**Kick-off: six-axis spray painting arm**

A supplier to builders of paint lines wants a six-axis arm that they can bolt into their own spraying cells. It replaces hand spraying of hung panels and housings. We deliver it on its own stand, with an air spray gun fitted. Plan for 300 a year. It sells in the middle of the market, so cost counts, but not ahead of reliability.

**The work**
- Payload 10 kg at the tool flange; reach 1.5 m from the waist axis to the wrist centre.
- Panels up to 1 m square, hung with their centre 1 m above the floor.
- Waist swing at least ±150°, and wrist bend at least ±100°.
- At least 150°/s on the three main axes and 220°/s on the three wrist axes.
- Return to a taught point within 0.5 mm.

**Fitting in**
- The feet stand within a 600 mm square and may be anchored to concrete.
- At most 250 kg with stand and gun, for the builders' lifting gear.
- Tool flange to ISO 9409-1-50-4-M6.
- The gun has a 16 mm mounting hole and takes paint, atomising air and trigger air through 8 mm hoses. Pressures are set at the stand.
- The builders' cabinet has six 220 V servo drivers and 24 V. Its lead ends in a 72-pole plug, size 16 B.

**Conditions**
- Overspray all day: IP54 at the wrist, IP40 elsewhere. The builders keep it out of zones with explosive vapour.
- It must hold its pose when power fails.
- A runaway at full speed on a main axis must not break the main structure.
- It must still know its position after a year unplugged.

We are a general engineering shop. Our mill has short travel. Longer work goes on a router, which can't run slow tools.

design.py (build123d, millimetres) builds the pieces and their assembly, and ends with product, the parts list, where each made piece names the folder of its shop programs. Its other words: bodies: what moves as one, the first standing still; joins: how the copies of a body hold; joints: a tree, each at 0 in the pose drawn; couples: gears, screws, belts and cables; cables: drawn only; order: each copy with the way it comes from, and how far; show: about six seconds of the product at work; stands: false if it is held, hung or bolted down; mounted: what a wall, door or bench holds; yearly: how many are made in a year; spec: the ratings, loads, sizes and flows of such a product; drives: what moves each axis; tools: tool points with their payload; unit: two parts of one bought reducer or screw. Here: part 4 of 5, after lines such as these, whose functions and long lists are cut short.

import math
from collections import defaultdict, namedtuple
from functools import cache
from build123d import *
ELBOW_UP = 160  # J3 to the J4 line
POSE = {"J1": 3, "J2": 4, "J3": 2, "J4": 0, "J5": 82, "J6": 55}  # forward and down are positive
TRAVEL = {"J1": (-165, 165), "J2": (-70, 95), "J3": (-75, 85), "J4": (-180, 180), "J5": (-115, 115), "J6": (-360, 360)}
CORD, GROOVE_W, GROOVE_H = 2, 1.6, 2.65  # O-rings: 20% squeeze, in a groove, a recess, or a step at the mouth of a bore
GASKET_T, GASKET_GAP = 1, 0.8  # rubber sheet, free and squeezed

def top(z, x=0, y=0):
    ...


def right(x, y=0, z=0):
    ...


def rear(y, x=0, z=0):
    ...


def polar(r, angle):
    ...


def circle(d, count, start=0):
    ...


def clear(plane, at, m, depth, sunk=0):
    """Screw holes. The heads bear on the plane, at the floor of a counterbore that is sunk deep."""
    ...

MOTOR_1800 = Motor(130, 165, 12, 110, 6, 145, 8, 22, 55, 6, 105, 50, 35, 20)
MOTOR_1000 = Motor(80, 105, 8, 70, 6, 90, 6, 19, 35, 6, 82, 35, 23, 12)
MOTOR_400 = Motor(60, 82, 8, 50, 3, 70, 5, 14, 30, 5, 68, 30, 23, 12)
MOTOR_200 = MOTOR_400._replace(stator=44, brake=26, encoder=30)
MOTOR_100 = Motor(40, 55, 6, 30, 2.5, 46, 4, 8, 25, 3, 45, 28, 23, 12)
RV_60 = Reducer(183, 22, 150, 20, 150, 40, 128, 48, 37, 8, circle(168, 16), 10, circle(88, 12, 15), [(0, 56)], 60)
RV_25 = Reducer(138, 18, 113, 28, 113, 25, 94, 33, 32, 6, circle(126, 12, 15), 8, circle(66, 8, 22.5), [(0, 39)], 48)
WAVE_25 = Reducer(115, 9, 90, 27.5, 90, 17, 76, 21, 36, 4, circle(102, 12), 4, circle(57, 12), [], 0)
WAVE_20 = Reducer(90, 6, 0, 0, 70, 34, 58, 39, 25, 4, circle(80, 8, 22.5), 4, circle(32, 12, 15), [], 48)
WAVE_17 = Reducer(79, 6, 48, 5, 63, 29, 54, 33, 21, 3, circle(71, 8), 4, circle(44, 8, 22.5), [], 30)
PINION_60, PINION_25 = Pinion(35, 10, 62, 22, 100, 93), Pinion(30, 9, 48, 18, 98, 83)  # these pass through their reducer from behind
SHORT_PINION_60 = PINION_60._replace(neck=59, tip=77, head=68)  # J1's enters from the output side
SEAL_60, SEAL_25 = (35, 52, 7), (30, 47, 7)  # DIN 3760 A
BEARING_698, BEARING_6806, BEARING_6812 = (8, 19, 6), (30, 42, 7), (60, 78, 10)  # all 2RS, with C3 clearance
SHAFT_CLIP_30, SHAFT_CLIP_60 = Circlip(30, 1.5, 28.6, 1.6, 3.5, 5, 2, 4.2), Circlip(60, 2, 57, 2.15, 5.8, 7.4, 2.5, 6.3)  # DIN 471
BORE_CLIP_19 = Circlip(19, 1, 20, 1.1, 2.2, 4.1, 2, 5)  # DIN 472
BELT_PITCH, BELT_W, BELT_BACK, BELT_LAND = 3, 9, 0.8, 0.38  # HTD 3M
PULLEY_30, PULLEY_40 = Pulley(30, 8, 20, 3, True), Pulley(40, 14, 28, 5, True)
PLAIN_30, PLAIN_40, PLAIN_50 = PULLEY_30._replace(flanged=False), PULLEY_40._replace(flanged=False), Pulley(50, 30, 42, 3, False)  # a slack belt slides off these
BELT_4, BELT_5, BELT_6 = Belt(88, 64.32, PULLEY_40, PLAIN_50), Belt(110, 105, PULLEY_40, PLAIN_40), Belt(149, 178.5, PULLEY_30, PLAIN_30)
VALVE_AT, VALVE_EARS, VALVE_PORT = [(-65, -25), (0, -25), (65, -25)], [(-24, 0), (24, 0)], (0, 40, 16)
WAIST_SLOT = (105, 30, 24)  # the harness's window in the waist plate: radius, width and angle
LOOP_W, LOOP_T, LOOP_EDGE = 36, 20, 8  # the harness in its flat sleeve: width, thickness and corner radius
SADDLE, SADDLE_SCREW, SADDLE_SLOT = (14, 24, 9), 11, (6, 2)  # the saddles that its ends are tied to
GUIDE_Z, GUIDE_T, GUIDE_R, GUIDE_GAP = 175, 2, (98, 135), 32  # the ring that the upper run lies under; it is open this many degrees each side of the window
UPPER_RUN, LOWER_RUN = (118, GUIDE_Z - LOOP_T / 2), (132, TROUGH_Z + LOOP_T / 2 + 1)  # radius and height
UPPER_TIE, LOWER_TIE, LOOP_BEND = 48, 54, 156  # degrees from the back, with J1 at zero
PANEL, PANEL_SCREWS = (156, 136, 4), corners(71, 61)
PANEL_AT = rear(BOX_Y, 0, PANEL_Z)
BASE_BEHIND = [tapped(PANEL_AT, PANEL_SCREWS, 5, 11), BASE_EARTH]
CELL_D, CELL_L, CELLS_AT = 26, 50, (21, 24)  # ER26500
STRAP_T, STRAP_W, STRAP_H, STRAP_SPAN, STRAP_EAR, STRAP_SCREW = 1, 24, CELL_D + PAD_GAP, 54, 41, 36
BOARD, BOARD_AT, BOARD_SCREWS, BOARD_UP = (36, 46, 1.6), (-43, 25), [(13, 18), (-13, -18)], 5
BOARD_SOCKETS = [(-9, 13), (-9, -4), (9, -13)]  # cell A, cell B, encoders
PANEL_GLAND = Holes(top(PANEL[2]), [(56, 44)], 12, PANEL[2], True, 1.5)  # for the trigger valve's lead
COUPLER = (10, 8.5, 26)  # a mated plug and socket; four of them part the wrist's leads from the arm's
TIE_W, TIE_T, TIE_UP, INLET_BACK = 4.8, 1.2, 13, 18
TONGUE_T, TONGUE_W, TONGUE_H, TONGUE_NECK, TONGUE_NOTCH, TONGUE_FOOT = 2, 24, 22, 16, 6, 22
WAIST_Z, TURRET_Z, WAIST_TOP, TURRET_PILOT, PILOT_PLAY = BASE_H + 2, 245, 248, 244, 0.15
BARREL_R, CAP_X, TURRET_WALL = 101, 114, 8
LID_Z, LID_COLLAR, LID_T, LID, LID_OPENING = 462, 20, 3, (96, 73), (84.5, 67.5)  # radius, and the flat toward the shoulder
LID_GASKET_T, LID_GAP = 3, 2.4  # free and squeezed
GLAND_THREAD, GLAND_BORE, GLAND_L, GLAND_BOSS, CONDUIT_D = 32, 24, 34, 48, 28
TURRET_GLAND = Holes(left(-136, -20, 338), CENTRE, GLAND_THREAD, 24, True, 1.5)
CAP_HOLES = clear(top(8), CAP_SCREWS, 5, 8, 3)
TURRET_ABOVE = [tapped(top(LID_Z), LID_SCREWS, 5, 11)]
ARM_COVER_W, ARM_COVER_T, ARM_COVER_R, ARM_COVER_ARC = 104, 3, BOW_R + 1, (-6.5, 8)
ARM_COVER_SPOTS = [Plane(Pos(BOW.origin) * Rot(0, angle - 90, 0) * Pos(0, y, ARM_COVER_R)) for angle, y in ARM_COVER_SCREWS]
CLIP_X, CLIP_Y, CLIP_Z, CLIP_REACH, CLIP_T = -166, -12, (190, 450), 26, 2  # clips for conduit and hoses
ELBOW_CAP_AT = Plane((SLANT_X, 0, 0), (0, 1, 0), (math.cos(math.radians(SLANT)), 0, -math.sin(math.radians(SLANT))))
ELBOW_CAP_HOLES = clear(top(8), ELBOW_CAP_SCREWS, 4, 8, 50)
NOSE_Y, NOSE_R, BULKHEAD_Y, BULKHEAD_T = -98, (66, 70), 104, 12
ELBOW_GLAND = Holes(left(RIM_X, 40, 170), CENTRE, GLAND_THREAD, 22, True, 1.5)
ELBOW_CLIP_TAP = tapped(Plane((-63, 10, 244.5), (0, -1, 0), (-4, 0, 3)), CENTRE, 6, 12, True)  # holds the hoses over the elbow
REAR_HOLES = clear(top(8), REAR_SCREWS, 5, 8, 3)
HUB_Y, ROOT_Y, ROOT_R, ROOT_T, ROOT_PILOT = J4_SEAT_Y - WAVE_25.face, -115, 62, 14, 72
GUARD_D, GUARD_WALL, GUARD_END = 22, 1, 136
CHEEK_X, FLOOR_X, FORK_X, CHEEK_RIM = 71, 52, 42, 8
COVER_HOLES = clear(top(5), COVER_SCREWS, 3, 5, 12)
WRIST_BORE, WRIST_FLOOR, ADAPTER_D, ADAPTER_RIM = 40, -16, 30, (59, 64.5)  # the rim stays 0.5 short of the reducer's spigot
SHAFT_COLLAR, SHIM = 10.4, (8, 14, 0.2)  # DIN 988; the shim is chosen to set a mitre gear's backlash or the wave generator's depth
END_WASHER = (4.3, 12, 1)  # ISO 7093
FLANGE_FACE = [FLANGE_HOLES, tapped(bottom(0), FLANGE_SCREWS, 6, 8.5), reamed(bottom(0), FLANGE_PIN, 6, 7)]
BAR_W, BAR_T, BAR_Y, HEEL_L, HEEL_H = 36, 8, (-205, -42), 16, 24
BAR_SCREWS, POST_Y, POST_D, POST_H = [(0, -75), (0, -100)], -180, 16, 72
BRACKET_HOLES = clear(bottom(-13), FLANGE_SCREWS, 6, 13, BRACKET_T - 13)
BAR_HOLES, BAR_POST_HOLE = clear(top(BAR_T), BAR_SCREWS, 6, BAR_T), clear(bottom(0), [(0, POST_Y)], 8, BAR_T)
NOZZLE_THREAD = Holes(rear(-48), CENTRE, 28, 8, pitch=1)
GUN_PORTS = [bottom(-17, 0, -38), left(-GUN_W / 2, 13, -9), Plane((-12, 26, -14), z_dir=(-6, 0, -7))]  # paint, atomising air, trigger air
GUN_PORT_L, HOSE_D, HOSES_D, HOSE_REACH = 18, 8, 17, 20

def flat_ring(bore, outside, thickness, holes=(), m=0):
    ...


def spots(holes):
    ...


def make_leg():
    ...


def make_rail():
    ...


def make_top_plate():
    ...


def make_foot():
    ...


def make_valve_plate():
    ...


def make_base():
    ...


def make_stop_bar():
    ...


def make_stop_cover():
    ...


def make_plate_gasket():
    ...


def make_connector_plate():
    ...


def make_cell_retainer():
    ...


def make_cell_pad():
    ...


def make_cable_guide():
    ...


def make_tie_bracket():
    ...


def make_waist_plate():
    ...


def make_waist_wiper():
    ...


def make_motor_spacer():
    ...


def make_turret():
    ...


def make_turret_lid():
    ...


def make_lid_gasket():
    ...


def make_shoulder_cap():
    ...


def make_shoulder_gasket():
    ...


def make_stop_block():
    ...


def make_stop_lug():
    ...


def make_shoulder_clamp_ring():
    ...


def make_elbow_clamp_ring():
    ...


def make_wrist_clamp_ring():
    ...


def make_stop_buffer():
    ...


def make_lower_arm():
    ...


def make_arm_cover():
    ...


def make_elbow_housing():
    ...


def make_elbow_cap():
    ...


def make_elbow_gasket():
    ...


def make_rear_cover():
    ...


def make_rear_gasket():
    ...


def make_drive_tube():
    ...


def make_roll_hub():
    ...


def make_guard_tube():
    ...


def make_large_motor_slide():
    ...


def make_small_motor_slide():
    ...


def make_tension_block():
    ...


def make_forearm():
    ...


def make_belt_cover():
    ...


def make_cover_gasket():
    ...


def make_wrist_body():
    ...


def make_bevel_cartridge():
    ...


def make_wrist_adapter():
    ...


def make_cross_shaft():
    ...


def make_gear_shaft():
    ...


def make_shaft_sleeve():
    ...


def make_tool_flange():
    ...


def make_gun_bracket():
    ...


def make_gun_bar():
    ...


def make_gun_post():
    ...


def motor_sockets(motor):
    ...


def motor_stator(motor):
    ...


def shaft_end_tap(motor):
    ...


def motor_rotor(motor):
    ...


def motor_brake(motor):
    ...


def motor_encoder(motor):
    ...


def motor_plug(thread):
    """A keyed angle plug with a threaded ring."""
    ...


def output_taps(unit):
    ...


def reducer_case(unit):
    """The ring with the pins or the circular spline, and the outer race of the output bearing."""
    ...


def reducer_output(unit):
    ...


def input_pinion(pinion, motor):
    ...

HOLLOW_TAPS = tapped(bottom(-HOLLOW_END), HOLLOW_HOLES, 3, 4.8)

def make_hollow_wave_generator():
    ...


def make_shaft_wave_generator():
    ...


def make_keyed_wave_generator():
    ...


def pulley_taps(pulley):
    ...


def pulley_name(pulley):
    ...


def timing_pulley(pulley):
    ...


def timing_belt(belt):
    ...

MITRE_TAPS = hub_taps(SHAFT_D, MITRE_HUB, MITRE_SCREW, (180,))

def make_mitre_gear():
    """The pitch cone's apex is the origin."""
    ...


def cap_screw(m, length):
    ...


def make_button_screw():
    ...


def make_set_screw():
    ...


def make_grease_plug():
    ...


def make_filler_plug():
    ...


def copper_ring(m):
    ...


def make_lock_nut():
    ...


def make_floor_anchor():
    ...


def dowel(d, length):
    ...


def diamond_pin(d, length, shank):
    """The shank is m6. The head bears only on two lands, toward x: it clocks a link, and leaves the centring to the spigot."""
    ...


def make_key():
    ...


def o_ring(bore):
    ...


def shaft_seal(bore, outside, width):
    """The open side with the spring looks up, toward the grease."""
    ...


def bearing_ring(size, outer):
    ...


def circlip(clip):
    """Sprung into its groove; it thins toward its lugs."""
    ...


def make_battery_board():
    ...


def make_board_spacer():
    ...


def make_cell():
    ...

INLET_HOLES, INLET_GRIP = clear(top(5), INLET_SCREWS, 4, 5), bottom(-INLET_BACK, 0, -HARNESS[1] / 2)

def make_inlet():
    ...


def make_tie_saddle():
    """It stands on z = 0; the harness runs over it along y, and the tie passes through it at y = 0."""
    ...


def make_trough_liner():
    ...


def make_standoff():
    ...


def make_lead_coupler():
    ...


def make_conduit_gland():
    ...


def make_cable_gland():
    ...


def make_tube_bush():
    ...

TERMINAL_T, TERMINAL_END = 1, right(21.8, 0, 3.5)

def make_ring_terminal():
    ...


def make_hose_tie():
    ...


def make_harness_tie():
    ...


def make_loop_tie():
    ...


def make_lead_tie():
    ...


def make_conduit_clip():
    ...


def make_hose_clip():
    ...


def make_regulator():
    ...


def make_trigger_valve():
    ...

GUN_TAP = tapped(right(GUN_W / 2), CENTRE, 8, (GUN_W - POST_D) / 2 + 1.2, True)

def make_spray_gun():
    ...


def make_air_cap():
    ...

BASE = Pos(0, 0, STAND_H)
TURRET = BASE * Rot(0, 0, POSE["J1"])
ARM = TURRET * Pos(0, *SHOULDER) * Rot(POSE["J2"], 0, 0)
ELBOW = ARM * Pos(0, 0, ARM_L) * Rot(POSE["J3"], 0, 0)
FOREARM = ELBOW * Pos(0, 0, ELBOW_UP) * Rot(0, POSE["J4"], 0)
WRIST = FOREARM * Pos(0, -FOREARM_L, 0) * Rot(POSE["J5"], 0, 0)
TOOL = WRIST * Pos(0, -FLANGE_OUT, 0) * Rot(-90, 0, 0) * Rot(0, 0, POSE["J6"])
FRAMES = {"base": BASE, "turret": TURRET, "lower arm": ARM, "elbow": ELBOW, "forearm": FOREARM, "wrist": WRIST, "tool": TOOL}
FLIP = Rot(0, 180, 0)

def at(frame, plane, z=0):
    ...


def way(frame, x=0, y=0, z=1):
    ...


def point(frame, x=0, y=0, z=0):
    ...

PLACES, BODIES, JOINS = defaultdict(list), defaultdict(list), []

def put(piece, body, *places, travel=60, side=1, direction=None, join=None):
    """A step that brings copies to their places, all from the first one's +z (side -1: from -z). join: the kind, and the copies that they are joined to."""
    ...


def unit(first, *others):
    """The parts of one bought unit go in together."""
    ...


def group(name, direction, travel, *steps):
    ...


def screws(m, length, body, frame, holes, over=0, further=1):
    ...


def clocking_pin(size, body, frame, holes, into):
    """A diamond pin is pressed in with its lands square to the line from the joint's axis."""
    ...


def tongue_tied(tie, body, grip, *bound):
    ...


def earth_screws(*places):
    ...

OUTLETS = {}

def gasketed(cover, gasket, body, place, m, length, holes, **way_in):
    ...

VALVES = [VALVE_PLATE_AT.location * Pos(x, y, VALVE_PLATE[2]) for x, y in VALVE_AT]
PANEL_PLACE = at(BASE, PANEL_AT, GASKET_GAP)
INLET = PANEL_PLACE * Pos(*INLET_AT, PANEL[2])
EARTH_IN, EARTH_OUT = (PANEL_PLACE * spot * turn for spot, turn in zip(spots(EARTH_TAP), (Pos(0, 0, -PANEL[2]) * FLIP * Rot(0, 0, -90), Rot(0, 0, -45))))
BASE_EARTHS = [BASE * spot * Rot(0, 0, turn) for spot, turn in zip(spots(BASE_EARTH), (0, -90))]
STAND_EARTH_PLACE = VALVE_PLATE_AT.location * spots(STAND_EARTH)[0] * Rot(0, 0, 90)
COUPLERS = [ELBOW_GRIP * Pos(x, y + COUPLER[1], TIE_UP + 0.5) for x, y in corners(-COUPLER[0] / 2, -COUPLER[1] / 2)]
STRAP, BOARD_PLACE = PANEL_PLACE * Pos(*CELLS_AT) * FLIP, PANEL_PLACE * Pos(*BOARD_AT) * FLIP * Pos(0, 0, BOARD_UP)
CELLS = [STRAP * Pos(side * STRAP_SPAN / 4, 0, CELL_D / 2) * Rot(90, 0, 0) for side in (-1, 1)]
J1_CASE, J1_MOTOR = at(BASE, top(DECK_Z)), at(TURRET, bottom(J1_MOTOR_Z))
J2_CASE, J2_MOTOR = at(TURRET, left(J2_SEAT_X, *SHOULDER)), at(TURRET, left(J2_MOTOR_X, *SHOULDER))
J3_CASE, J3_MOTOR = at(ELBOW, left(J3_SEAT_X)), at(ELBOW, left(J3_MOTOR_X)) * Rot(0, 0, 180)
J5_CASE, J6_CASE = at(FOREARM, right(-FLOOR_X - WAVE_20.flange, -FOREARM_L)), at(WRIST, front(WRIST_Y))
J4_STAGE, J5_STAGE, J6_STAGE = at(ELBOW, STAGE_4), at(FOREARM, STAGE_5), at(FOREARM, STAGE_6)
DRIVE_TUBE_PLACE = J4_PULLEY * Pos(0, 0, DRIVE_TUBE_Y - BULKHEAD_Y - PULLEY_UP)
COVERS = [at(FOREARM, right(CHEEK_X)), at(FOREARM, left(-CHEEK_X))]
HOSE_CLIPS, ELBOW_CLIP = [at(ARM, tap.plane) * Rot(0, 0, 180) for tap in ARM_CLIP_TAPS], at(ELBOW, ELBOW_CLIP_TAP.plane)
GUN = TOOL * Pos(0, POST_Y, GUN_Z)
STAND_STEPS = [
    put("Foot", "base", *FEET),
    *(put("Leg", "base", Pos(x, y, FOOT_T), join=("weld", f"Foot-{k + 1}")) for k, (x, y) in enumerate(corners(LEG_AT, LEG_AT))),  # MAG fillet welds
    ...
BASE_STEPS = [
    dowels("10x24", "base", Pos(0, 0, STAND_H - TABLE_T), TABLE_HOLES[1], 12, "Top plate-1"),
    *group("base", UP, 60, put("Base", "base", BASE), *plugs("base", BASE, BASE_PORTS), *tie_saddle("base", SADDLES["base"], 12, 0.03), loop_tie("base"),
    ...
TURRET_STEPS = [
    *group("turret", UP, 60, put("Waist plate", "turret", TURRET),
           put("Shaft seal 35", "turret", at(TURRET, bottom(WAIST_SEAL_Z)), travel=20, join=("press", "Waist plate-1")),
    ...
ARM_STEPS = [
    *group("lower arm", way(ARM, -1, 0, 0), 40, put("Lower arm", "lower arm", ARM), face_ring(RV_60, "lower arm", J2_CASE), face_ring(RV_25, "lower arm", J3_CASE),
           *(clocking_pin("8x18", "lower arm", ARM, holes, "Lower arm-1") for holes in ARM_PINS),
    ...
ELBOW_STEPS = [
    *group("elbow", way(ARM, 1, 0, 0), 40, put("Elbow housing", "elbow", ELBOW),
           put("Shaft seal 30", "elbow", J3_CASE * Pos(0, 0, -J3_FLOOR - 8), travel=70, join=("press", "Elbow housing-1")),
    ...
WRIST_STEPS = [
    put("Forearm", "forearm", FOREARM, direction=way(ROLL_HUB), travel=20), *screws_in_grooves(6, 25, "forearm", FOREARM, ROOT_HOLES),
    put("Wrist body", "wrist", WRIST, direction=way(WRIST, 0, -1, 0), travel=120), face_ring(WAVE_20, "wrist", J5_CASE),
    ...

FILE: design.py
COVER_STEPS = [
    put("Plate gasket", "base", at(BASE, PANEL_AT), travel=20),
    *group("connector plate", way(PANEL_PLACE), 50, put("Connector plate", "base", PANEL_PLACE), put("Inlet", "base", INLET), screws(4, 10, "base", INLET, INLET_HOLES),
           tongue_tied("Harness tie", "base", at(INLET, INLET_GRIP), "Inlet-1"), put("Cell", "base", *CELLS, direction=way(STRAP)),
           *group("retainer", way(STRAP), 40, put("Cell retainer", "base", STRAP), put("Cell pad", "base", STRAP * Pos(0, 0, STRAP_H) * FLIP, join=("glue", "Cell retainer-1"))),
           put("Cable gland", "base", PANEL_PLACE * spots(PANEL_GLAND)[0], travel=10), *earth_screws(EARTH_IN),
           screws(3, 5, "base", STRAP, clear(top(STRAP_T), circle(2 * STRAP_SCREW, 2), 3, STRAP_T)),
           put("Board spacer", "base", *(BOARD_PLACE * Pos(x, y, -BOARD_UP) for x, y in BOARD_SCREWS)), put("Battery board", "base", BOARD_PLACE),
           screws(3, 10, "base", BOARD_PLACE, clear(top(BOARD[2]), BOARD_SCREWS, 3, BOARD[2]))),
    screws(5, 14, "base", BASE, BASE_BEHIND[0], GASKET_GAP + PANEL[2]), *earth_screws(EARTH_OUT, *BASE_EARTHS, STAND_EARTH_PLACE),
    put("Lid gasket", "turret", at(TURRET, top(LID_Z)), travel=20), put("Turret lid", "turret", at(TURRET, top(LID_Z + LID_GAP)), travel=20),
    put("Button screw", "turret", *(TURRET * spot * Pos(0, 0, LID_GAP + LID_T) for spot in spots(TURRET_ABOVE[0])), travel=14),
    *gasketed("Shoulder cap", "Shoulder gasket", "turret", at(TURRET, right(CAP_X)), 5, 16, CAP_HOLES, travel=90),
    put("Arm cover", "lower arm", ARM, direction=way(ARM, -1, 0, 0)), *(put("Button screw", "lower arm", at(ARM, plane, ARM_COVER_T), travel=14) for plane in ARM_COVER_SPOTS),
    *gasketed("Elbow cap", "Elbow gasket", "elbow", at(ELBOW, ELBOW_CAP_AT), 4, 16, ELBOW_CAP_HOLES, direction=way(ELBOW, 1, 0, 0), travel=70),
    *gasketed("Rear cover", "Rear gasket", "elbow", at(ELBOW, rear(BULKHEAD_Y)), 5, 16, REAR_HOLES),
    *(step for cheek in COVERS for step in gasketed("Belt cover", "Cover gasket", "forearm", cheek, 3, 12, COVER_HOLES, travel=20))]

GUN_STEPS = [
    clocking_pin("6x12", "tool", TOOL, FLANGE_FACE[2], "Tool flange-1"),
    *group("gun", way(TOOL, z=-1), 30, put("Gun bracket", "tool", TOOL), put("Gun bar", "tool", TOOL), screws(6, 20, "tool", TOOL, BAR_HOLES),
           put("Gun post", "tool", TOOL * Pos(0, POST_Y, BAR_T)), screws(8, 20, "tool", TOOL, BAR_POST_HOLE),
           unit(put("Spray gun", "tool", GUN), put("Air cap", "tool", GUN)), put("Screw M8x12", "tool", at(GUN, right(POST_D / 2 + 12)), travel=14)),
    screws(6, 20, "tool", TOOL, BRACKET_HOLES),
    put("Hose clip", "elbow", ELBOW_CLIP, travel=10), screws(6, 12, "elbow", ELBOW, ELBOW_CLIP_TAP, CLIP_T)]


# ================================================================ harness and hoses
Station = namedtuple("Station", "body at heading")


def through(body, *points):
    """Stations in a link's frame: x, y, z, and the heading where it is given."""
    return [Station(body, Vector(point(FRAMES[body], *p[:3])), Vector(way(FRAMES[body], *p[3])) if p[3:] else None) for p in points]


def in_trough(body, run, angle, sense=1, lift=0):
    """A station on one of the three runs round the base's column, so many degrees from the back."""
    return through(body, (*polar(run[0], 90 + angle), run[1] + lift, (*polar(sense, 180 + angle), 0)))


def leaves(body, outlet):
    return [Station(body, outlet.position, Vector(way(outlet)))]


def enters(body, outlet):
    return [Station(body, outlet.position, -Vector(way(outlet)))]


def smooth(path):
    """A station without a heading takes that of the arc through it and its neighbours."""
    def tangent(k):
        before, after = path[k].at - path[k - 1].at, path[k + 1].at - path[k].at
        return (before / before.length ** 2 + after / after.length ** 2).normalized()
    return [s._replace(heading=tangent(k)) if s.heading is None else s for k, s in enumerate(path)]


def strand(path, across, u, v):
    """One lead of a bundle, u across and v over its centre line."""
    stations, across = [], Vector(across)
    for s in smooth(path):
        across = (across - s.heading * across.dot(s.heading)).normalized()
        stations.append(s._replace(at=s.at + across * u + s.heading.cross(across) * v))
    return stations


def cable(d, finish, path):
    return {"d": d, "finish": finish, "through": [[s.body, [round(v, 2) for v in s.at], [round(v, 4) for v in s.heading]] for s in smooth(path)]}


LEFTWARD, RIGHTWARD, FORWARD, BACKWARD, UPWARD, DOWNWARD = (-1, 0, 0), (1, 0, 0), (0, -1, 0), (0, 1, 0), (0, 0, 1), (0, 0, -1)
TURRET_MOUTH, ELBOW_MOUTH = at(TURRET, TURRET_GLAND.plane), at(ELBOW, ELBOW_GLAND.plane)
CLIP_EYE = (CLIP_X - CONDUIT_D / 2 - 2.5, CLIP_Y + CLIP_REACH)
INLET_RUN = leaves("base", INLET * Pos(0, 0, -INLET_BACK) * FLIP) + leaves("base", INLET * Pos(0, 0, -INLET_BACK - TONGUE_H) * FLIP)
# A spare bight lies in the trough's free side, so that the connector plate comes out far enough to be wired and to have its cells changed.
# On its way back to the saddle the bundle turns over
SPARE_RUN, SPARE_BEND = (126, 113), -36  # radius and height; degrees from the back
SPARE_R, SPARE_APEX = (SPARE_RUN[1] - LOWER_RUN[1]) / 2, (SPARE_RUN[0] + LOWER_RUN[0]) / 2
BIGHT_RUN = (in_trough("base", SPARE_RUN, SPARE_BEND, -1) + through("base", (*polar(SPARE_APEX, 90 + SPARE_BEND - math.degrees(SPARE_R / SPARE_APEX)), LOWER_RUN[1] + SPARE_R, DOWNWARD))
             + in_trough("base", LOWER_RUN, SPARE_BEND) + in_trough("base", LOWER_RUN, 5, 1, SADDLE[2]))
BIGHT_TWISTS = (180, 180, 180, 90)
# Between its two saddles the harness lies in a flat woven sleeve: out along the trough's floor, up in a bend of radius 70 (3.5 thicknesses), and back under the guide.
# J1 doesn't twist it. The bend rolls on at about half J1's speed, from 77 to 235 degrees; here it stands where it is at zero
LOOP_R, LOOP_APEX = (UPPER_RUN[1] - LOWER_RUN[1]) / 2, (UPPER_RUN[0] + LOWER_RUN[0]) / 2
LOOP_RUN = (in_trough("base", LOWER_RUN, LOWER_TIE - 8, 1, SADDLE[2]) + in_trough("base", LOWER_RUN, LOWER_TIE + 10, 1, SADDLE[2] - 1) + in_trough("base", LOWER_RUN, 110) + in_trough("base", LOWER_RUN, LOOP_BEND)
            + through("base", (*polar(LOOP_APEX, 90 + LOOP_BEND + math.degrees(LOOP_R / LOOP_APEX)), LOWER_RUN[1] + LOOP_R, UPWARD))
            + in_trough("turret", UPPER_RUN, LOOP_BEND, -1) + in_trough("turret", UPPER_RUN, 110, -1)
            + in_trough("turret", UPPER_RUN, UPPER_TIE + 10, -1, -SADDLE[2]) + in_trough("turret", UPPER_RUN, UPPER_TIE - 8, -1, -SADDLE[2]))
HORN_RUN, HORN_ACROSS = through("turret", (-13, 104, GUIDE_Z + GUIDE_T, (10, 1, 13))), (10, 3, 0)
WAIST_RUN = through("turret", *((0, WAIST_SLOT[0], z, UPWARD) for z in (WAIST_Z + 15, WAIST_TOP + TONGUE_H - 2)))
CONDUIT_RUN = (leaves("turret", TURRET_MOUTH * Pos(0, 0, GLAND_L)) + through("turret", (-232, -30, 342), (-290, -72, 386), (-288, -135, 462))
               + through("lower arm", (-245, 18, 30), (-195, 14, 110), *((*CLIP_EYE, z, UPWARD) for z in CLIP_Z), (-204, 15, 535), (-254, 8, 584), (-306, 0, 631), (-332, 2, 700))
               + through("elbow", (-296, 23, 138), (-165, 38, 170)) + enters("elbow", ELBOW_MOUTH * Pos(0, 0, GLAND_L)))
ARM_RUN = (through("turret", (-50, 90, 322, (-1, -0.7, 0.5)), (-82, 25, 338, FORWARD)) + leaves("turret", TURRET_MOUTH * Pos(0, 0, -14)) + CONDUIT_RUN + enters("elbow", ELBOW_MOUTH * Pos(0, 0, -14)))
ROLL_RUN = through("elbow", (-21, 156, 148, (7, 0, 4)), (0, GUARD_END - 3, ELBOW_UP, FORWARD)) + through("forearm", (0, ROOT_Y, 0, FORWARD), (0, -300, 0, FORWARD))

# Each motor's power lead, then its encoder lead: diameter; place in the flat bundle, the sleeve, the conduit and the guard tube; and way on to its plug
Lead = namedtuple("Lead", "d places branch")
LEADS = {
    "J1": [Lead(11, [(0.5, 3), (1, 4.5)], through("turret", (-38, 90, 334), (-83, 59, 368), (-90, 36, 412))),
           Lead(5, [(8, -6), (6, -2.5)], through("turret", (24, 88, 335), (72, 48, 415, UPWARD)))],
    "J2": [Lead(11, [(11.5, 3), (12, 3.5)], through("turret", (50, 81, 323), (80, 30, 335), (72, -47, 357), (62, -100, 392), (81, -124, 410), (140, -128, 421, RIGHTWARD))),
           Lead(5, [(13, -6), (7, -7.5)], through("turret", (58, 92, 304), (90, 20, 318), (80, -58, 348), (42, -120, 390), (80, -186, 424), (152, -190, 428, RIGHTWARD)))],
    "J3": [Lead(9, [(-9.5, 4), (-9.5, 5.5), (-4, 5)], through("elbow", (-41, 30, 151), (-11, -13, 97), (36, -32, 52), (98, -61, 24, RIGHTWARD))),
           Lead(5, [(-2, -6), (-1.5, -3.5), (2.5, 8)], through("elbow", (-48, 32, 145), (-24, 18, 100), (25, 16, 68), (108, 16, 60, RIGHTWARD)))],
    "J4": [Lead(7, [(-17.5, 4), (-14.5, -1), (-7, -2)], through("elbow", (-42, 18, 121), (-44, -32, 107), (-55, -44, 155))),  # slack, so that the motor is plugged before it goes in
           Lead(5, [(3, -6), (2, -7.5), (-4.5, -7.5)], through("elbow", (-42, -18, 122), (-46, -44, 157)))],
    "J5": [Lead(6.5, [(-19, -4), (-10.5, -6.5), (0.5, -4), (-3.5, 1)], through("forearm", (16, -452, 36), (25, -479, 39, FORWARD))),
           Lead(5, [(-7, -6), (-4.5, -7.5), (6, -6), (-1.5, -5)], through("forearm", (16, -452, -36), (25, -479, -39, FORWARD)))],
    "J6": [Lead(6.5, [(19, -3.5), (13, -5.5), (6, -0.5), (3.5, -1)], []), Lead(5, [(-12, -6), (-7, -1.5), (6.5, 5.5), (1.5, 5)], [])]}
MOTOR_ON = {"J1": "turret", "J2": "turret", "J3": "elbow", "J4": "elbow", "J5": "forearm", "J6": "forearm"}
COUPLED = {"J5": COUPLERS[:2], "J6": COUPLERS[2:]}


def in_sleeve(u, v):
    """One lead of the flat sleeve, whose width always points at the column."""
    return [strand([s], (-s.at.X, -s.at.Y, 0), u, v)[0] for s in LOOP_RUN]

def in_bight(u, v):
    """One lead of the spare bight, from its place in the sleeve."""
    return [strand([s], (-s.at.X, -s.at.Y, 0), *polar(math.hypot(u, v), math.degrees(math.atan2(v, u)) + twist))[0] for s, twist in zip(BIGHT_RUN, BIGHT_TWISTS)]


def motor_leads(joint, k):
    """A wrist motor's lead is parted at its coupler, so that the length which J4 twists is changed by itself."""
    lead = LEADS[joint][k]
    flat, sleeved, *further = lead.places
    paths = [strand(INLET_RUN, RIGHTWARD, *flat) + in_bight(*sleeved) + in_sleeve(*sleeved) + strand(HORN_RUN, HORN_ACROSS, *flat) + strand(WAIST_RUN, RIGHTWARD, *flat)]
    if further:
        paths[0] += strand(ARM_RUN, UPWARD, *further[0])
    if joint in COUPLED:
        ends = [leaves("elbow", COUPLED[joint][k] * Pos(0, 0, side * COUPLER[2] / 2)) for side in (-1, 1)]
        paths = [paths[0] + ends[0], ends[1] + strand(ROLL_RUN, (-4, 0, 7), *further[1])]
    paths[-1] += lead.branch + enters(MOTOR_ON[joint], OUTLETS[joint][k])
    return [cable(lead.d, ("orange plastic", "green plastic")[k], path) for path in paths]


def in_clip(body, clip):
    return leaves(body, at(clip, rear(0, HOSE_REACH, HOSES_D / 2 + 2.5)))


# The hoses hang in a bight beside the stand, which pays out as J1 winds them round the base
HOSE_RUN = (through("base", (-205, 235, -18, (-3, -2, -0.3)), (-280, 195, -140), (-255, 90, -285), (-252, -20, -50), (-222, -128, 50)) + through("turret", (-222, -148, 250))
            + through("lower arm", (-222, 18, -70), (-214, -16, 50)) + in_clip("lower arm", HOSE_CLIPS[0]) + in_clip("lower arm", HOSE_CLIPS[1]) + through("lower arm", (-212, -18, 610), (-206, -16, 715))
            + through("elbow", (-160, -16, 170)) + in_clip("elbow", ELBOW_CLIP) + through("elbow", (-36, -55, 288), (-44, -140, 268))
            + through("forearm", (-88, -260, 35), (-135, -400, -75), (-128, -520, -170), (-48, -605, -220, (1, -0.8, -0.1))))
HOSE_ENDS = [through("forearm", (60, -690, -185), (140, -760, -155)), through("forearm", (15, -690, -185), (40, -775, -100), (75, -800, -50)), through("forearm", (56, -674, -189), (111, -736, -155))]
HOSES = [cable(HOSE_D, finish, leaves("base", at(valve, rear(VALVE_PORT[1], 0, VALVE_PORT[2]))) + through("base", (valve.position.X - 45, 232, -15 - 6 * k))
               + strand(HOSE_RUN, UPWARD, *polar(0.6 * HOSE_D, 120 * k - 38)) + HOSE_ENDS[k] + enters("tool", at(GUN, GUN_PORTS[k], GUN_PORT_L)))
         for k, (valve, finish) in enumerate(zip(VALVES, ("#1f6fc4 plastic", "#1f6fc4 plastic", "#22242a plastic")))]

BOARD_PLUGS = [BOARD_PLACE * Pos(x, y, BOARD[2] + 5) for x, y in BOARD_SOCKETS]
BACKUP_LEADS = [
    leaves("base", CELLS[0] * Pos(0, 0, CELL_L / 2)) + through("base", (-26, 185, 83), (14, 176, 118)) + enters("base", BOARD_PLUGS[0]),
    leaves("base", CELLS[1] * Pos(0, 0, CELL_L / 2)) + through("base", (3, 190, 84), (26, 184, 106)) + enters("base", BOARD_PLUGS[1]),
    leaves("base", BOARD_PLUGS[2]) + through("base", (40, 180, 92)) + enters("base", INLET * Pos(-27, 10, -INLET_BACK) * FLIP)]
GLAND_PLACE = PANEL_PLACE * spots(PANEL_GLAND)[0]
VALVE_LEAD = (leaves("base", at(VALVES[2], rear(15, 0, 50))) + through("base", (-92, 278, 30), (-62, 272, 122)) + enters("base", GLAND_PLACE * Pos(0, 0, 19))
              + enters("base", GLAND_PLACE * Pos(0, 0, -10)) + through("base", (-50, 168, 108)) + enters("base", INLET * Pos(26, 10, -INLET_BACK) * FLIP))
EARTH_LEADS = [  # 4 mm2: from the inlet to the connector plate, on to the base, and on to the stand
    leaves("base", at(EARTH_IN, TERMINAL_END)) + through("base", (57, 192, 46), (46, 172, 62)) + enters("base", INLET * Pos(-36, 8, -INLET_BACK) * FLIP),
    leaves("base", at(EARTH_OUT, TERMINAL_END)) + through("base", (-86, 226, 48), (-84, 223, 25)) + enters("base", at(BASE_EARTHS[0], TERMINAL_END)),
    leaves("base", at(BASE_EARTHS[1], TERMINAL_END)) + enters("base", at(STAND_EARTH_PLACE, TERMINAL_END))]
TIES = [put("Hose tie", s.body, Plane(s.at, z_dir=s.heading).location) for k, s in enumerate(smooth(HOSE_RUN)) if k in (4, 11, 12, 14, 18, 19)]
CABLES = [*(length for joint in LEADS for k in (0, 1) for length in motor_leads(joint, k)), cable(LOOP_T, "black plastic", LOOP_RUN), cable(CONDUIT_D, "black plastic", CONDUIT_RUN), *HOSES,
          cable(4, "black plastic", VALVE_LEAD), *(cable(4, "yellow plastic", lead) for lead in EARTH_LEADS), *(cable(2, "red plastic", lead) for lead in BACKUP_LEADS)]


# ================================================================ what each piece is
RED, BLACK = "#b3103c paint", "#1c1c1f paint"


def made(material, finish, *names):
    return {name: {"folder": name.lower().replace(" ", "_"), "material": material, "finish": finish} for name in names}


def threads(*features):
    return [{"male": False, "d": holes.d, "pitch": holes.pitch, "from": point(spot), "to": point(spot, z=-holes.depth)} for holes in features for spot in spots(holes)]


def male(d, pitch, length):
    return [{"male": True, "d": d, "pitch": pitch, "from": [0, 0, 0], "to": [0, 0, -length]}]


def sold(name, material, finish, grams, threaded=(), **more):
    return {"bought": name, "material": material, "finish": finish, "grams": grams, **({"threads": threaded} if threaded else {}), **more}


def servo(watts, motor, torque, rpm, grams):
    name = f"AC servo motor 220 V {watts} W, frame {motor.frame}, {torque} N m, to {rpm} rpm, with 24 V spring brake and 17-bit absolute encoder"
    return {f"Motor {watts} W stator": sold(name, "aluminium", "black paint", round(0.55 * grams)),
            f"Motor {watts} W rotor": sold(name, "steel", "bright steel", round(0.24 * grams), threads(shaft_end_tap(motor))),
            f"Motor {watts} W brake": sold(name, "steel", "dark grey paint", round(0.18 * grams), threads(motor_sockets(motor))),
            f"Motor {watts} W encoder": sold(name, "PA6-GF30", "black plastic", round(0.03 * grams))}


def ball_bearing(name, bought, grams):
    return {f"{name} outer ring": sold(bought, "bearing steel", "ground steel", round(0.65 * grams)), f"{name} inner ring": sold(bought, "bearing steel", "ground steel", round(0.35 * grams))}


RV_60_NAME = "cycloidal reducer size 60 with main bearings and input pinion, 101 to 1, 600 N m"
RV_25_NAME = "cycloidal reducer size 25 with main bearings and input pinion, 81 to 1, 245 N m"
WAVE_25_NAME = "strain wave reducer, hollow unit 25 with output pilot, 80 to 1, 63 N m, bore 29"
WAVE_20_NAME = "strain wave reducer, unit 20 with input shaft and crossed roller bearing, 80 to 1, 34 N m"
WAVE_17_NAME = "strain wave reducer, unit 17 with crossed roller bearing, 80 to 1, 22 N m"
GUN_NAME = "automatic air spray gun, nozzle 1.3, 6.9 bar, with push-in fittings 8"
PIECES = {
    **made("mild steel S235", BLACK, "Foot", "Leg", "Rail", "Top plate", "Valve plate", "Connector plate", "Turret lid", "Stop cover"),
    **made("cast iron", BLACK, "Base"),
    **made("ductile iron", RED, "Turret"),
    **made("aluminium A356", RED, "Lower arm", "Elbow housing", "Forearm", "Wrist body"),  # ordered in T6: the foundry solution-treats and ages them before they are milled
    **made("aluminium A356", "#2a2a2e paint", "Shoulder cap", "Elbow cap", "Rear cover", "Belt cover"),
    **made("aluminium 6061-T6", RED, "Waist plate", "Roll hub"),
    **made("aluminium 5052-H32", RED, "Arm cover"),
    **made("aluminium 6061-T6", "aluminium", "Wrist adapter", "Motor spacer", "Guard tube", "Gun bracket", "Gun bar"),
    **made("steel DC01", "zinc steel", "Cell retainer", "Cable guide", "Tie bracket"),
    **made("mild steel S235", "zinc steel", "Large motor slide", "Small motor slide", "Tension block"),
    **made("steel C45", "blackened steel", "Stop lug", "Tool flange", "Drive tube", "Bevel cartridge", "Cross shaft", "Gear shaft", "Shaft sleeve",
           "Shoulder clamp ring", "Elbow clamp ring", "Wrist clamp ring"),
    **made("structural steel S355", "blackened steel", "Stop block", "Stop bar"),
    **made("stainless steel 303", "stainless steel", "Gun post"),
    **made("rubber NBR", "black rubber", "Stop buffer", "Cover gasket", "Lid gasket", "Plate gasket", "Shoulder gasket", "Elbow gasket", "Rear gasket"),
    **made("felt", "black felt", "Waist wiper"),
    **made("foam", "black rubber", "Cell pad"),
    **made("FR4", "green", "Battery board"),
    **servo(1800, MOTOR_1800, 7.7, 3500, 9000), **servo(1000, MOTOR_1000, 3.2, 5000, 3400), **servo(400, MOTOR_400, 1.27, 5000, 1500),
    **servo(200, MOTOR_200, 0.64, 5000, 1150), **servo(100, MOTOR_100, 0.32, 5000, 640),
    "Reducer 60 case": sold(RV_60_NAME, "alloy steel", "grey steel", 3300),
    "Reducer 60 carrier": sold(RV_60_NAME, "alloy steel", "bright steel", 5600, threads(output_taps(RV_60))),
    "Reducer 60 pinion": sold(RV_60_NAME, "hardened alloy steel", "bright steel", 320),
    "Reducer 60 short pinion": sold(RV_60_NAME, "hardened alloy steel", "bright steel", 260),
    "Reducer 25 case": sold(RV_25_NAME, "alloy steel", "grey steel", 1500),
    "Reducer 25 carrier": sold(RV_25_NAME, "alloy steel", "bright steel", 2400, threads(output_taps(RV_25))),
    "Reducer 25 pinion": sold(RV_25_NAME, "hardened alloy steel", "bright steel", 200),
    "J4 reducer case": sold(WAVE_25_NAME, "alloy steel", "grey steel", 1428),
    "J4 reducer output": sold(WAVE_25_NAME, "bearing steel", "bright steel", 420, threads(output_taps(WAVE_25))),
    "J4 wave generator": sold(WAVE_25_NAME, "alloy steel", "bright steel", 200, threads(HOLLOW_TAPS)),
    "J5 reducer case": sold(WAVE_20_NAME, "alloy steel", "grey steel", 440),
    "J5 reducer output": sold(WAVE_20_NAME, "bearing steel", "bright steel", 450, threads(output_taps(WAVE_20))),
    "J5 wave generator": sold(WAVE_20_NAME, "alloy steel", "bright steel", 120),
    "J6 reducer case": sold(WAVE_17_NAME, "alloy steel", "blackened steel", 320),
    "J6 reducer output": sold(WAVE_17_NAME, "bearing steel", "blackened steel", 310, threads(output_taps(WAVE_17))),
    "J6 wave generator": sold(WAVE_17_NAME, "alloy steel", "bright steel", 60),
    **{pulley_name(p): sold(f"timing pulley HTD 3M, {p.teeth} teeth, 9 mm belt, bore {p.bore}, {'two' if p.flanged else 'no'} flanges", "aluminium", "aluminium", p.teeth, threads(*pulley_taps(p)))
       for p in (PULLEY_30, PULLEY_40, PLAIN_30, PLAIN_40, PLAIN_50)},
    **{f"{joint} belt": sold(f"timing belt round-tooth 3 mm, 9 wide, endless, {belt.teeth * BELT_PITCH} long, {belt.teeth} teeth", "rubber", "black rubber", round(0.06 * belt.teeth), flexible=True)
       for joint, belt in (("J4", BELT_4), ("J5", BELT_5), ("J6", BELT_6))},
    "Mitre gear": sold("mitre gear, module 1, 20 teeth, bore 8 with keyway, hardened", "hardened alloy steel", "bright steel", 16, threads(*MITRE_TAPS)),
    **ball_bearing("Bearing 698", "BEARING 698", 7),
    **ball_bearing("Bearing 6806", "thin section bearing 30 x 42 x 7, radial, 2.9 kN", 26), **ball_bearing("Bearing 6812", "thin section bearing 60 x 78 x 10, radial, 11.4 kN", 103),
    **{f"Shaft seal {d}": sold(f"rotary shaft seal {d} x {od} x {w}, type A, nbr", "rubber", "black rubber", 17) for d, od, w in (SEAL_60, SEAL_25)},
    **{name: sold(f"O-ring {name.split()[1]} x 2, NBR", "rubber NBR", "black rubber", 1) for name in PLACES if name.startswith("O-ring")},
    # Cap screws are class 12.9 with zinc flake. They and the set screws go in with medium thread locker, the earth screws dry.
    # The reducers' screws take their full torque on steel. Heads on aluminium take less: M10 55 and M8 28 N m in the waist plate, M6 8 N m at the forearm's root.
    **{name: {"bought": "ISO4762 " + name.split()[1], "finish": "zinc steel"} for name in PLACES if name.startswith("Screw")},
    **{name: {"bought": "ISO2338 " + name.split()[1]} for name in PLACES if name.startswith("Dowel")},
    **{f"Diamond pin {d}x{length}": sold(f"diamond pin {d} x {length}, hardened locating pin, round shank m6, relieved head f7", "hardened alloy steel", "ground steel", grams) for d, length, grams in ((8, 18, 6), (6, 12, 2))},
    "Screw M16x45": {"bought": "ISO4762 M16x45"},
    "Lock nut": {"bought": "ISO4035 M4"},
    "Button screw": {"bought": "ISO7380 M5x12", "finish": "zinc steel"},
    "Set screw": {"bought": "ISO4026 M4x4"},
    "Key": sold("parallel key DIN 6885 A 3 x 3 x 10", "steel C45", "bright steel", 0.7),
    **{f"{kind} circlip {clip.d}": sold(f"{kind.lower()} circlip DIN {din} {clip.d} x {clip.thickness}, groove {clip.groove} x {clip.slot}", "spring steel", "blackened steel", grams, flexible=True)
       for kind, din, clip, grams in (("Shaft", 471, SHAFT_CLIP_30, 3.3), ("Shaft", 471, SHAFT_CLIP_60, 13), ("Bore", 472, BORE_CLIP_19, 0.8))},
    **{f"Copper ring {m}": sold(f"flat sealing ring DIN 7603 {m} x {m + 4} x 1, copper, for M{m}", "copper", "copper", grams) for m, grams in ((6, 0.4), (10, 0.6))},
    "Filler plug": sold("taper screw plug DIN906 M10x1, steel, hexagon socket 5", "steel", "zinc steel", 4, male(10, 1, 8)),
    "Grease plug": sold("screw plug DIN 908 M10 x 1", "steel", "zinc steel", 7, male(10, 1, 8)),
    "Floor anchor": sold("floor anchor M12 with nut and washer", "steel", "zinc steel", 45),
    **{f"Motor plug M{d}": sold(f"keyed angle plug M{d} x 1, {amps} A, {3 * amps} A peak", "zinc", "nickel", 2 * d, male(d, 1, 5)) for d, amps in ((20, 15), (12, 8))},
    "Inlet": sold("heavy-duty connector size 16 B, bulkhead housing with two latches and grip frame, 72 poles and earth, 250 V 10 A", "aluminium", "grey paint", 330),
    "Cell": sold("lithium cell ER26500, 3.6 V 8.5 Ah, not rechargeable, with lead and plug", "steel", "blue plastic", 53),
    "Board spacer": sold("spacer sleeve 3.2 x 6 x 5, nylon", "PA6", "white plastic", 0.2),
    "Shim ring": sold("shim ring 8 x 14 x 0.2, steel, DIN 988", "steel", "bright steel", 0.2),
    "End washer": sold("large washer ISO 7093, 4.3 x 12 x 1", "steel", "zinc steel", 0.8),
    "Standoff": {"bought": "STANDOFF M4x30"},
    "Tie saddle": sold("screw-down saddle for a 4.8 tie, M4", "PA6", "black plastic", 3),
    "Trough liner": sold("self-adhesive glide tape, nylon, 0.5 thick, laid in strips", "PA6", "white plastic", 85, flexible=True),
    "Lead coupler": sold("keyed and latched wire-to-wire plug and socket, 8 poles, 250 V 5 A", "PA6", "black plastic", 3),
    "Conduit gland": sold("conduit gland M32 x 1.5 for corrugated conduit 28", "PA6", "black plastic", 32, male(GLAND_THREAD, 1.5, 11)),
    "Cable gland": sold("cable gland M12 x 1.5, for 3 to 6.5", "PA6", "black plastic", 4, male(12, 1.5, 7)),
    **{name: sold(f"cable tie {length} x 4.8", "PA6", "black plastic", 1, flexible=True) for name, length in (("Hose tie", 120), ("Lead tie", 160), ("Harness tie", 200), ("Loop tie", 200))},
    "Tube bush": sold("nylon edge bush for a 20 bore", "PA6", "black plastic", 1),
    "Ring terminal": sold("cranked crimp lug for an M4 earth screw, 4 to 6 mm2", "copper", "tin", 1.5),
    "Conduit clip": sold("P-clip 28 x 15, rubber-lined", "steel", "zinc steel", 18),
    "Hose clip": sold("P-clip 17 x 15, rubber-lined", "steel", "zinc steel", 12),
    "Regulator": sold("pressure regulator 0.5 to 7 bar, with push-in fittings 8", "stainless steel", "grey steel", 260),
    "Trigger valve": sold("solenoid valve 3/2, 24 V 3 W, with push-in fittings 8", "aluminium", "dark grey paint", 190),
    "Spray gun": sold(GUN_NAME, "stainless steel", "nickel", 400, [*threads(GUN_TAP), {**threads(NOZZLE_THREAD)[0], "male": True}]),
    "Air cap": sold(GUN_NAME, "brass", "nickel", 60, threads(NOZZLE_THREAD)),
}


def hinge(name, on, moves, frame, axis=(0, 0, 1)):
    joint = {"name": name, "type": "hinge", "on": on, "moves": moves, "at": point(frame), "axis": way(frame, *axis)}
    return {**joint, "range": [end - POSE[name] for end in TRAVEL[name]]} if name in TRAVEL else joint


def drive(joint, motor, copy, rated, peak, speed):
    return {"joint": joint, "by": [f"{motor} stator-{copy}", f"{motor} rotor-{copy}"], "rated": rated, "peak": peak, "speed": speed, "brake": True}


def copies(name, piece):
    return [place * piece for place in PLACES[name]]


if __name__ == "__main__":
    assembly = Compound(children=[
        *copies("Foot", make_foot()),  # Foot
        *copies("Leg", make_leg()),  # Leg
        *copies("Rail", make_rail()),  # Rail
        *copies("Top plate", make_top_plate()),  # Top plate
        *copies("Valve plate", make_valve_plate()),  # Valve plate
        *copies("Base", make_base()),  # Base
        *copies("Stop bar", make_stop_bar()),  # Stop bar
        *copies("Stop cover", make_stop_cover()),  # Stop cover
        *copies("Cable guide", make_cable_guide()),  # Cable guide
        *copies("Stop buffer", make_stop_buffer()),  # Stop buffer
        *copies("Waist plate", make_waist_plate()),  # Waist plate
        *copies("Waist wiper", make_waist_wiper()),  # Waist wiper
        *copies("Motor spacer", make_motor_spacer()),  # Motor spacer
        *copies("Tie bracket", make_tie_bracket()),  # Tie bracket
        *copies("Turret", make_turret()),  # Turret
        *copies("Stop lug", make_stop_lug()),  # Stop lug
        *copies("Lower arm", make_lower_arm()),  # Lower arm
        *copies("Shoulder clamp ring", make_shoulder_clamp_ring()),  # Shoulder clamp ring
        *copies("Elbow clamp ring", make_elbow_clamp_ring()),  # Elbow clamp ring
        *copies("Stop block", make_stop_block()),  # Stop block
        *copies("Elbow housing", make_elbow_housing()),  # Elbow housing
        *copies("Drive tube", make_drive_tube()),  # Drive tube
        *copies("Large motor slide", make_large_motor_slide()),  # Large motor slide
        *copies("Tension block", make_tension_block()),  # Tension block
        *copies("Roll hub", make_roll_hub()),  # Roll hub
        *copies("Guard tube", make_guard_tube()),  # Guard tube
        *copies("Forearm", make_forearm()),  # Forearm
        *copies("Wrist body", make_wrist_body()),  # Wrist body
        *copies("Wrist clamp ring", make_wrist_clamp_ring()),  # Wrist clamp ring
        *copies("Bevel cartridge", make_bevel_cartridge()),  # Bevel cartridge
        *copies("Gear shaft", make_gear_shaft()),  # Gear shaft
        *copies("Cross shaft", make_cross_shaft()),  # Cross shaft
        *copies("Shaft sleeve", make_shaft_sleeve()),  # Shaft sleeve
        *copies("Wrist adapter", make_wrist_adapter()),  # Wrist adapter
        *copies("Tool flange", make_tool_flange()),  # Tool flange
        *copies("Small motor slide", make_small_motor_slide()),  # Small motor slide
        *copies("Connector plate", make_connector_plate()),  # Connector plate
        *copies("Cell retainer", make_cell_retainer()),  # Cell retainer
        *copies("Cell pad", make_cell_pad()),  # Cell pad
        *copies("Battery board", make_battery_board()),  # Battery board
        *copies("Lid gasket", make_lid_gasket()),  # Lid gasket
        *copies("Turret lid", make_turret_lid()),  # Turret lid
        *copies("Shoulder cap", make_shoulder_cap()),  # Shoulder cap
        *copies("Arm cover", make_arm_cover()),  # Arm cover
        *copies("Elbow cap", make_elbow_cap()),  # Elbow cap
        *copies("Rear cover", make_rear_cover()),  # Rear cover
        *copies("Cover gasket", make_cover_gasket()),  # Cover gasket
        *copies("Plate gasket", make_plate_gasket()),  # Plate gasket
        *copies("Shoulder gasket", make_shoulder_gasket()),  # Shoulder gasket
        *copies("Elbow gasket", make_elbow_gasket()),  # Elbow gasket
        *copies("Rear gasket", make_rear_gasket()),  # Rear gasket
        *copies("Belt cover", make_belt_cover()),  # Belt cover
        *copies("Gun bracket", make_gun_bracket()),  # Gun bracket
        *copies("Gun bar", make_gun_bar()),  # Gun bar
        *copies("Gun post", make_gun_post()),  # Gun post
        *copies("Motor 1800 W stator", motor_stator(MOTOR_1800)),  # Motor 1800 W stator
        *copies("Motor 1800 W rotor", motor_rotor(MOTOR_1800)),  # Motor 1800 W rotor
        *copies("Motor 1800 W brake", motor_brake(MOTOR_1800)),  # Motor 1800 W brake
        *copies("Motor 1800 W encoder", motor_encoder(MOTOR_1800)),  # Motor 1800 W encoder
        *copies("Motor 1000 W stator", motor_stator(MOTOR_1000)),  # Motor 1000 W stator
        *copies("Motor 1000 W rotor", motor_rotor(MOTOR_1000)),  # Motor 1000 W rotor
        *copies("Motor 1000 W brake", motor_brake(MOTOR_1000)),  # Motor 1000 W brake
        *copies("Motor 1000 W encoder", motor_encoder(MOTOR_1000)),  # Motor 1000 W encoder
        *copies("Motor 400 W stator", motor_stator(MOTOR_400)),  # Motor 400 W stator
        *copies("Motor 400 W rotor", motor_rotor(MOTOR_400)),  # Motor 400 W rotor
        *copies("Motor 400 W brake", motor_brake(MOTOR_400)),  # Motor 400 W brake
        *copies("Motor 400 W encoder", motor_encoder(MOTOR_400)),  # Motor 400 W encoder
        *copies("Motor 200 W stator", motor_stator(MOTOR_200)),  # Motor 200 W stator
        *copies("Motor 200 W rotor", motor_rotor(MOTOR_200)),  # Motor 200 W rotor
        *copies("Motor 200 W brake", motor_brake(MOTOR_200)),  # Motor 200 W brake
        *copies("Motor 200 W encoder", motor_encoder(MOTOR_200)),  # Motor 200 W encoder
        *copies("Motor 100 W stator", motor_stator(MOTOR_100)),  # Motor 100 W stator
        *copies("Motor 100 W rotor", motor_rotor(MOTOR_100)),  # Motor 100 W rotor
        *copies("Motor 100 W brake", motor_brake(MOTOR_100)),  # Motor 100 W brake
        *copies("Motor 100 W encoder", motor_encoder(MOTOR_100)),  # Motor 100 W encoder
        *copies("Reducer 60 case", reducer_case(RV_60)),  # Reducer 60 case
        *copies("Reducer 60 carrier", reducer_output(RV_60)),  # Reducer 60 carrier
        *copies("Reducer 60 pinion", input_pinion(PINION_60, MOTOR_1800)),  # Reducer 60 pinion
        *copies("Reducer 60 short pinion", input_pinion(SHORT_PINION_60, MOTOR_1800)),  # Reducer 60 short pinion
        *copies("Reducer 25 case", reducer_case(RV_25)),  # Reducer 25 case
        *copies("Reducer 25 carrier", reducer_output(RV_25)),  # Reducer 25 carrier
        *copies("Reducer 25 pinion", input_pinion(PINION_25, MOTOR_1000)),  # Reducer 25 pinion
        *copies("J4 reducer case", reducer_case(WAVE_25)),  # J4 reducer case
        *copies("J4 reducer output", reducer_output(WAVE_25)),  # J4 reducer output
        *copies("J4 wave generator", make_hollow_wave_generator()),  # J4 wave generator
        *copies("J5 reducer case", reducer_case(WAVE_20)),  # J5 reducer case
        *copies("J5 reducer output", reducer_output(WAVE_20)),  # J5 reducer output
        *copies("J5 wave generator", make_shaft_wave_generator()),  # J5 wave generator
        *copies("J6 reducer case", reducer_case(WAVE_17)),  # J6 reducer case
        *copies("J6 reducer output", reducer_output(WAVE_17)),  # J6 reducer output
        *copies("J6 wave generator", make_keyed_wave_generator()),  # J6 wave generator
        *copies("Pulley 30", timing_pulley(PULLEY_30)),  # Pulley 30
        *copies("Pulley 40", timing_pulley(PULLEY_40)),  # Pulley 40
        *copies("Plain pulley 30", timing_pulley(PLAIN_30)),  # Plain pulley 30
        *copies("Plain pulley 40", timing_pulley(PLAIN_40)),  # Plain pulley 40
        *copies("Plain pulley 50", timing_pulley(PLAIN_50)),  # Plain pulley 50
        *copies("J4 belt", timing_belt(BELT_4)),  # J4 belt
        *copies("J5 belt", timing_belt(BELT_5)),  # J5 belt
        *copies("J6 belt", timing_belt(BELT_6)),  # J6 belt
        *copies("Mitre gear", make_mitre_gear()),  # Mitre gear
        *copies("Bearing 698 outer ring", bearing_ring(BEARING_698, outer=True)),  # Bearing 698 outer ring
        *copies("Bearing 698 inner ring", bearing_ring(BEARING_698, outer=False)),  # Bearing 698 inner ring
        *copies("Bearing 6806 outer ring", bearing_ring(BEARING_6806, outer=True)),  # Bearing 6806 outer ring
        *copies("Bearing 6806 inner ring", bearing_ring(BEARING_6806, outer=False)),  # Bearing 6806 inner ring
        *copies("Bearing 6812 outer ring", bearing_ring(BEARING_6812, outer=True)),  # Bearing 6812 outer ring
        *copies("Bearing 6812 inner ring", bearing_ring(BEARING_6812, outer=False)),  # Bearing 6812 inner ring
        *copies("Shaft seal 35", shaft_seal(*SEAL_60)),  # Shaft seal 35
        *copies("Shaft seal 30", shaft_seal(*SEAL_25)),  # Shaft seal 30
        *copies("O-ring 150", o_ring(RV_60.spigot)),  # O-ring 150
        *copies("O-ring 125", o_ring(RV_60.out - 2 * GROOVE_W)),  # O-ring 125
        *copies("O-ring 60", o_ring(RV_60.face_ring)),  # O-ring 60
        *copies("O-ring 110", o_ring(MOTOR_1800.spigot)),  # O-ring 110
        *copies("O-ring 48", o_ring(WAVE_17.spigot)),  # O-ring 48
        *copies("O-ring 113", o_ring(RV_25.spigot)),  # O-ring 113
        *copies("O-ring 91", o_ring(RV_25.out - 2 * GROOVE_W)),  # O-ring 91
        *copies("O-ring 70", o_ring(MOTOR_1000.spigot)),  # O-ring 70
        *copies("O-ring 37", o_ring(WRIST_BORE - 2 * GROOVE_W)),  # O-ring 37
        *copies("O-ring 30", o_ring(WAVE_17.face_ring)),  # O-ring 30
        *copies("Dowel 10x24", dowel(10, 24)),  # Dowel 10x24
        *copies("Dowel 8x18", dowel(8, 18)),  # Dowel 8x18
        *copies("Diamond pin 8x18", diamond_pin(8, 18, 10)),  # Diamond pin 8x18
        *copies("Diamond pin 6x12", diamond_pin(6, 12, 6)),  # Diamond pin 6x12
        *copies("Lock nut", make_lock_nut()),  # Lock nut
        *copies("Button screw", make_button_screw()),  # Button screw
        *copies("Set screw", make_set_screw()),  # Set screw
        *copies("Key", make_key()),  # Key
        *copies("Shim ring", flat_ring(*SHIM)),  # Shim ring
        *copies("End washer", flat_ring(*END_WASHER)),  # End washer
        *copies("Shaft circlip 30", circlip(SHAFT_CLIP_30)),  # Shaft circlip 30
        *copies("Shaft circlip 60", circlip(SHAFT_CLIP_60)),  # Shaft circlip 60
        *copies("Bore circlip 19", circlip(BORE_CLIP_19)),  # Bore circlip 19
        *copies("Copper ring 6", copper_ring(6)),  # Copper ring 6
        *copies("Copper ring 10", copper_ring(10)),  # Copper ring 10
        *copies("Filler plug", make_filler_plug()),  # Filler plug
        *copies("Grease plug", make_grease_plug()),  # Grease plug
        *copies("Floor anchor", make_floor_anchor()),  # Floor anchor
        *copies("Motor plug M20", motor_plug(20)),  # Motor plug M20
        *copies("Motor plug M12", motor_plug(12)),  # Motor plug M12
        *copies("Inlet", make_inlet()),  # Inlet
        *copies("Cell", make_cell()),  # Cell
        *copies("Board spacer", make_board_spacer()),  # Board spacer
        *copies("Standoff", make_standoff()),  # Standoff
        *copies("Tie saddle", make_tie_saddle()),  # Tie saddle
        *copies("Trough liner", make_trough_liner()),  # Trough liner
        *copies("Lead coupler", make_lead_coupler()),  # Lead coupler
        *copies("Loop tie", make_loop_tie()),  # Loop tie
        *copies("Conduit gland", make_conduit_gland()),  # Conduit gland
        *copies("Cable gland", make_cable_gland()),  # Cable gland
        *copies("Hose tie", make_hose_tie()),  # Hose tie
        *copies("Lead tie", make_lead_tie()),  # Lead tie
        *copies("Harness tie", make_harness_tie()),  # Harness tie
        *copies("Tube bush", make_tube_bush()),  # Tube bush
        *copies("Ring terminal", make_ring_terminal()),  # Ring terminal
        *copies("Conduit clip", make_conduit_clip()),  # Conduit clip
        *copies("Hose clip", make_hose_clip()),  # Hose clip
        *copies("Regulator", make_regulator()),  # Regulator
        *copies("Trigger valve", make_trigger_valve()),  # Trigger valve
        *copies("Spray gun", make_spray_gun()),  # Spray gun
        *copies("Air cap", make_air_cap()),  # Air cap
        *copies("Screw M3x5", cap_screw(3, 5)),  # Screw M3x5
        *copies("Screw M3x8", cap_screw(3, 8)),  # Screw M3x8
        *copies("Screw M3x10", cap_screw(3, 10)),  # Screw M3x10
        *copies("Screw M3x12", cap_screw(3, 12)),  # Screw M3x12
        *copies("Screw M4x5", cap_screw(4, 5)),  # Screw M4x5
        *copies("Screw M4x8", cap_screw(4, 8)),  # Screw M4x8
        *copies("Screw M4x10", cap_screw(4, 10)),  # Screw M4x10
        *copies("Screw M4x12", cap_screw(4, 12)),  # Screw M4x12
        *copies("Screw M4x14", cap_screw(4, 14)),  # Screw M4x14
        *copies("Screw M4x16", cap_screw(4, 16)),  # Screw M4x16
        *copies("Screw M4x20", cap_screw(4, 20)),  # Screw M4x20
        *copies("Screw M4x30", cap_screw(4, 30)),  # Screw M4x30
        *copies("Screw M4x45", cap_screw(4, 45)),  # Screw M4x45
        *copies("Screw M5x14", cap_screw(5, 14)),  # Screw M5x14
        *copies("Screw M5x16", cap_screw(5, 16)),  # Screw M5x16
        *copies("Screw M6x12", cap_screw(6, 12)),  # Screw M6x12
        *copies("Screw M6x14", cap_screw(6, 14)),  # Screw M6x14
        *copies("Screw M6x20", cap_screw(6, 20)),  # Screw M6x20
        *copies("Screw M6x25", cap_screw(6, 25)),  # Screw M6x25
        *copies("Screw M6x30", cap_screw(6, 30)),  # Screw M6x30
        *copies("Screw M6x50", cap_screw(6, 50)),  # Screw M6x50
        *copies("Screw M6x60", cap_screw(6, 60)),  # Screw M6x60
        *copies("Screw M8x12", cap_screw(8, 12)),  # Screw M8x12
        *copies("Screw M8x20", cap_screw(8, 20)),  # Screw M8x20
        *copies("Screw M8x25", cap_screw(8, 25)),  # Screw M8x25
        *copies("Screw M8x35", cap_screw(8, 35)),  # Screw M8x35
        *copies("Screw M8x40", cap_screw(8, 40)),  # Screw M8x40
        *copies("Screw M8x45", cap_screw(8, 45)),  # Screw M8x45
        *copies("Screw M10x30", cap_screw(10, 30)),  # Screw M10x30
        *copies("Screw M10x35", cap_screw(10, 35)),  # Screw M10x35
        *copies("Screw M10x40", cap_screw(10, 40)),  # Screw M10x40
        *copies("Screw M16x45", cap_screw(16, 45)),  # Screw M16x45
    ])

product = {
    "name": "Six-axis spray painting arm",
    "yearly": 300,
    "pieces": PIECES,
    "bodies": dict(BODIES),
    "joins": JOINS,

    "joints": [
        hinge("J1", "base", "turret", J1_CASE),
        hinge("J2", "turret", "lower arm", ARM, (1, 0, 0)),
        hinge("J3", "lower arm", "elbow", ELBOW, (1, 0, 0)),
        hinge("J4", "elbow", "forearm", FOREARM * Pos(0, HUB_Y), (0, 1, 0)),
        hinge("J5", "forearm", "wrist", WRIST, (1, 0, 0)),
        hinge("J6", "wrist", "tool", TOOL),  # the bare flange's range: this gun clears the forearm all round within 60 degrees of J5, and the controller keeps J4 and J6 within what its hoses allow
        hinge("J1 rotor", "turret", "J1 rotor", J1_MOTOR),
        hinge("J2 rotor", "turret", "J2 rotor", J2_MOTOR),
        hinge("J3 rotor", "elbow", "J3 rotor", J3_MOTOR),
        hinge("J4 input", "elbow", "J4 input", DRIVE_TUBE_PLACE),
        hinge("J4 rotor", "elbow", "J4 rotor", J4_STAGE),
        hinge("J5 input", "forearm", "J5 input", J5_CASE),
        hinge("J5 rotor", "forearm", "J5 rotor", J5_STAGE, (0, 0, -1)),
        hinge("J6 input", "wrist", "J6 input", J6_CASE),
        hinge("cross shaft", "wrist", "cross shaft", at(WRIST, right(FORK_X))),
        hinge("J6 rotor", "forearm", "J6 rotor", J6_STAGE),
    ],
    "couples": [
        {"follows": "J1 rotor", "drive": "J1", "ratio": -100, "between": ["Reducer 60 short pinion-1", "Reducer 60 carrier-1"], "unit": True},  # the motor turns with the carrier
        {"follows": "J2 rotor", "drive": "J2", "ratio": -101, "between": ["Reducer 60 pinion-1", "Reducer 60 carrier-2"], "unit": True},
        {"follows": "J3 rotor", "drive": "J3", "ratio": 81, "between": ["Reducer 25 pinion-1", "Reducer 25 carrier-1"], "unit": True},
        {"follows": "J4 input", "drive": "J4", "ratio": -80, "between": ["J4 wave generator-1", "J4 reducer output-1"], "unit": True},
        {"follows": "J4 rotor", "drive": "J4 input", "between": ["Pulley 40-1", "Plain pulley 50-1"], "belt": "J4 belt-1"},
        {"follows": "J5 input", "drive": "J5", "ratio": -80, "between": ["J5 wave generator-1", "J5 reducer output-1"], "unit": True},
        {"follows": "J5 rotor", "drive": "J5 input", "between": ["Pulley 40-2", "Plain pulley 40-1"], "belt": "J5 belt-1"},
        {"follows": "J6 input", "drive": "J6", "ratio": 80, "between": ["J6 wave generator-1", "J6 reducer output-1"], "unit": True},
        {"follows": "cross shaft", "drive": "J6 input", "ratio": -1, "between": ["Mitre gear-1", "Mitre gear-2"]},
        {"follows": "J6 rotor", "drive": "cross shaft", "between": ["Pulley 30-1", "Plain pulley 30-1"], "belt": "J6 belt-1"},  # the rotor also turns one to one with J5
    ],
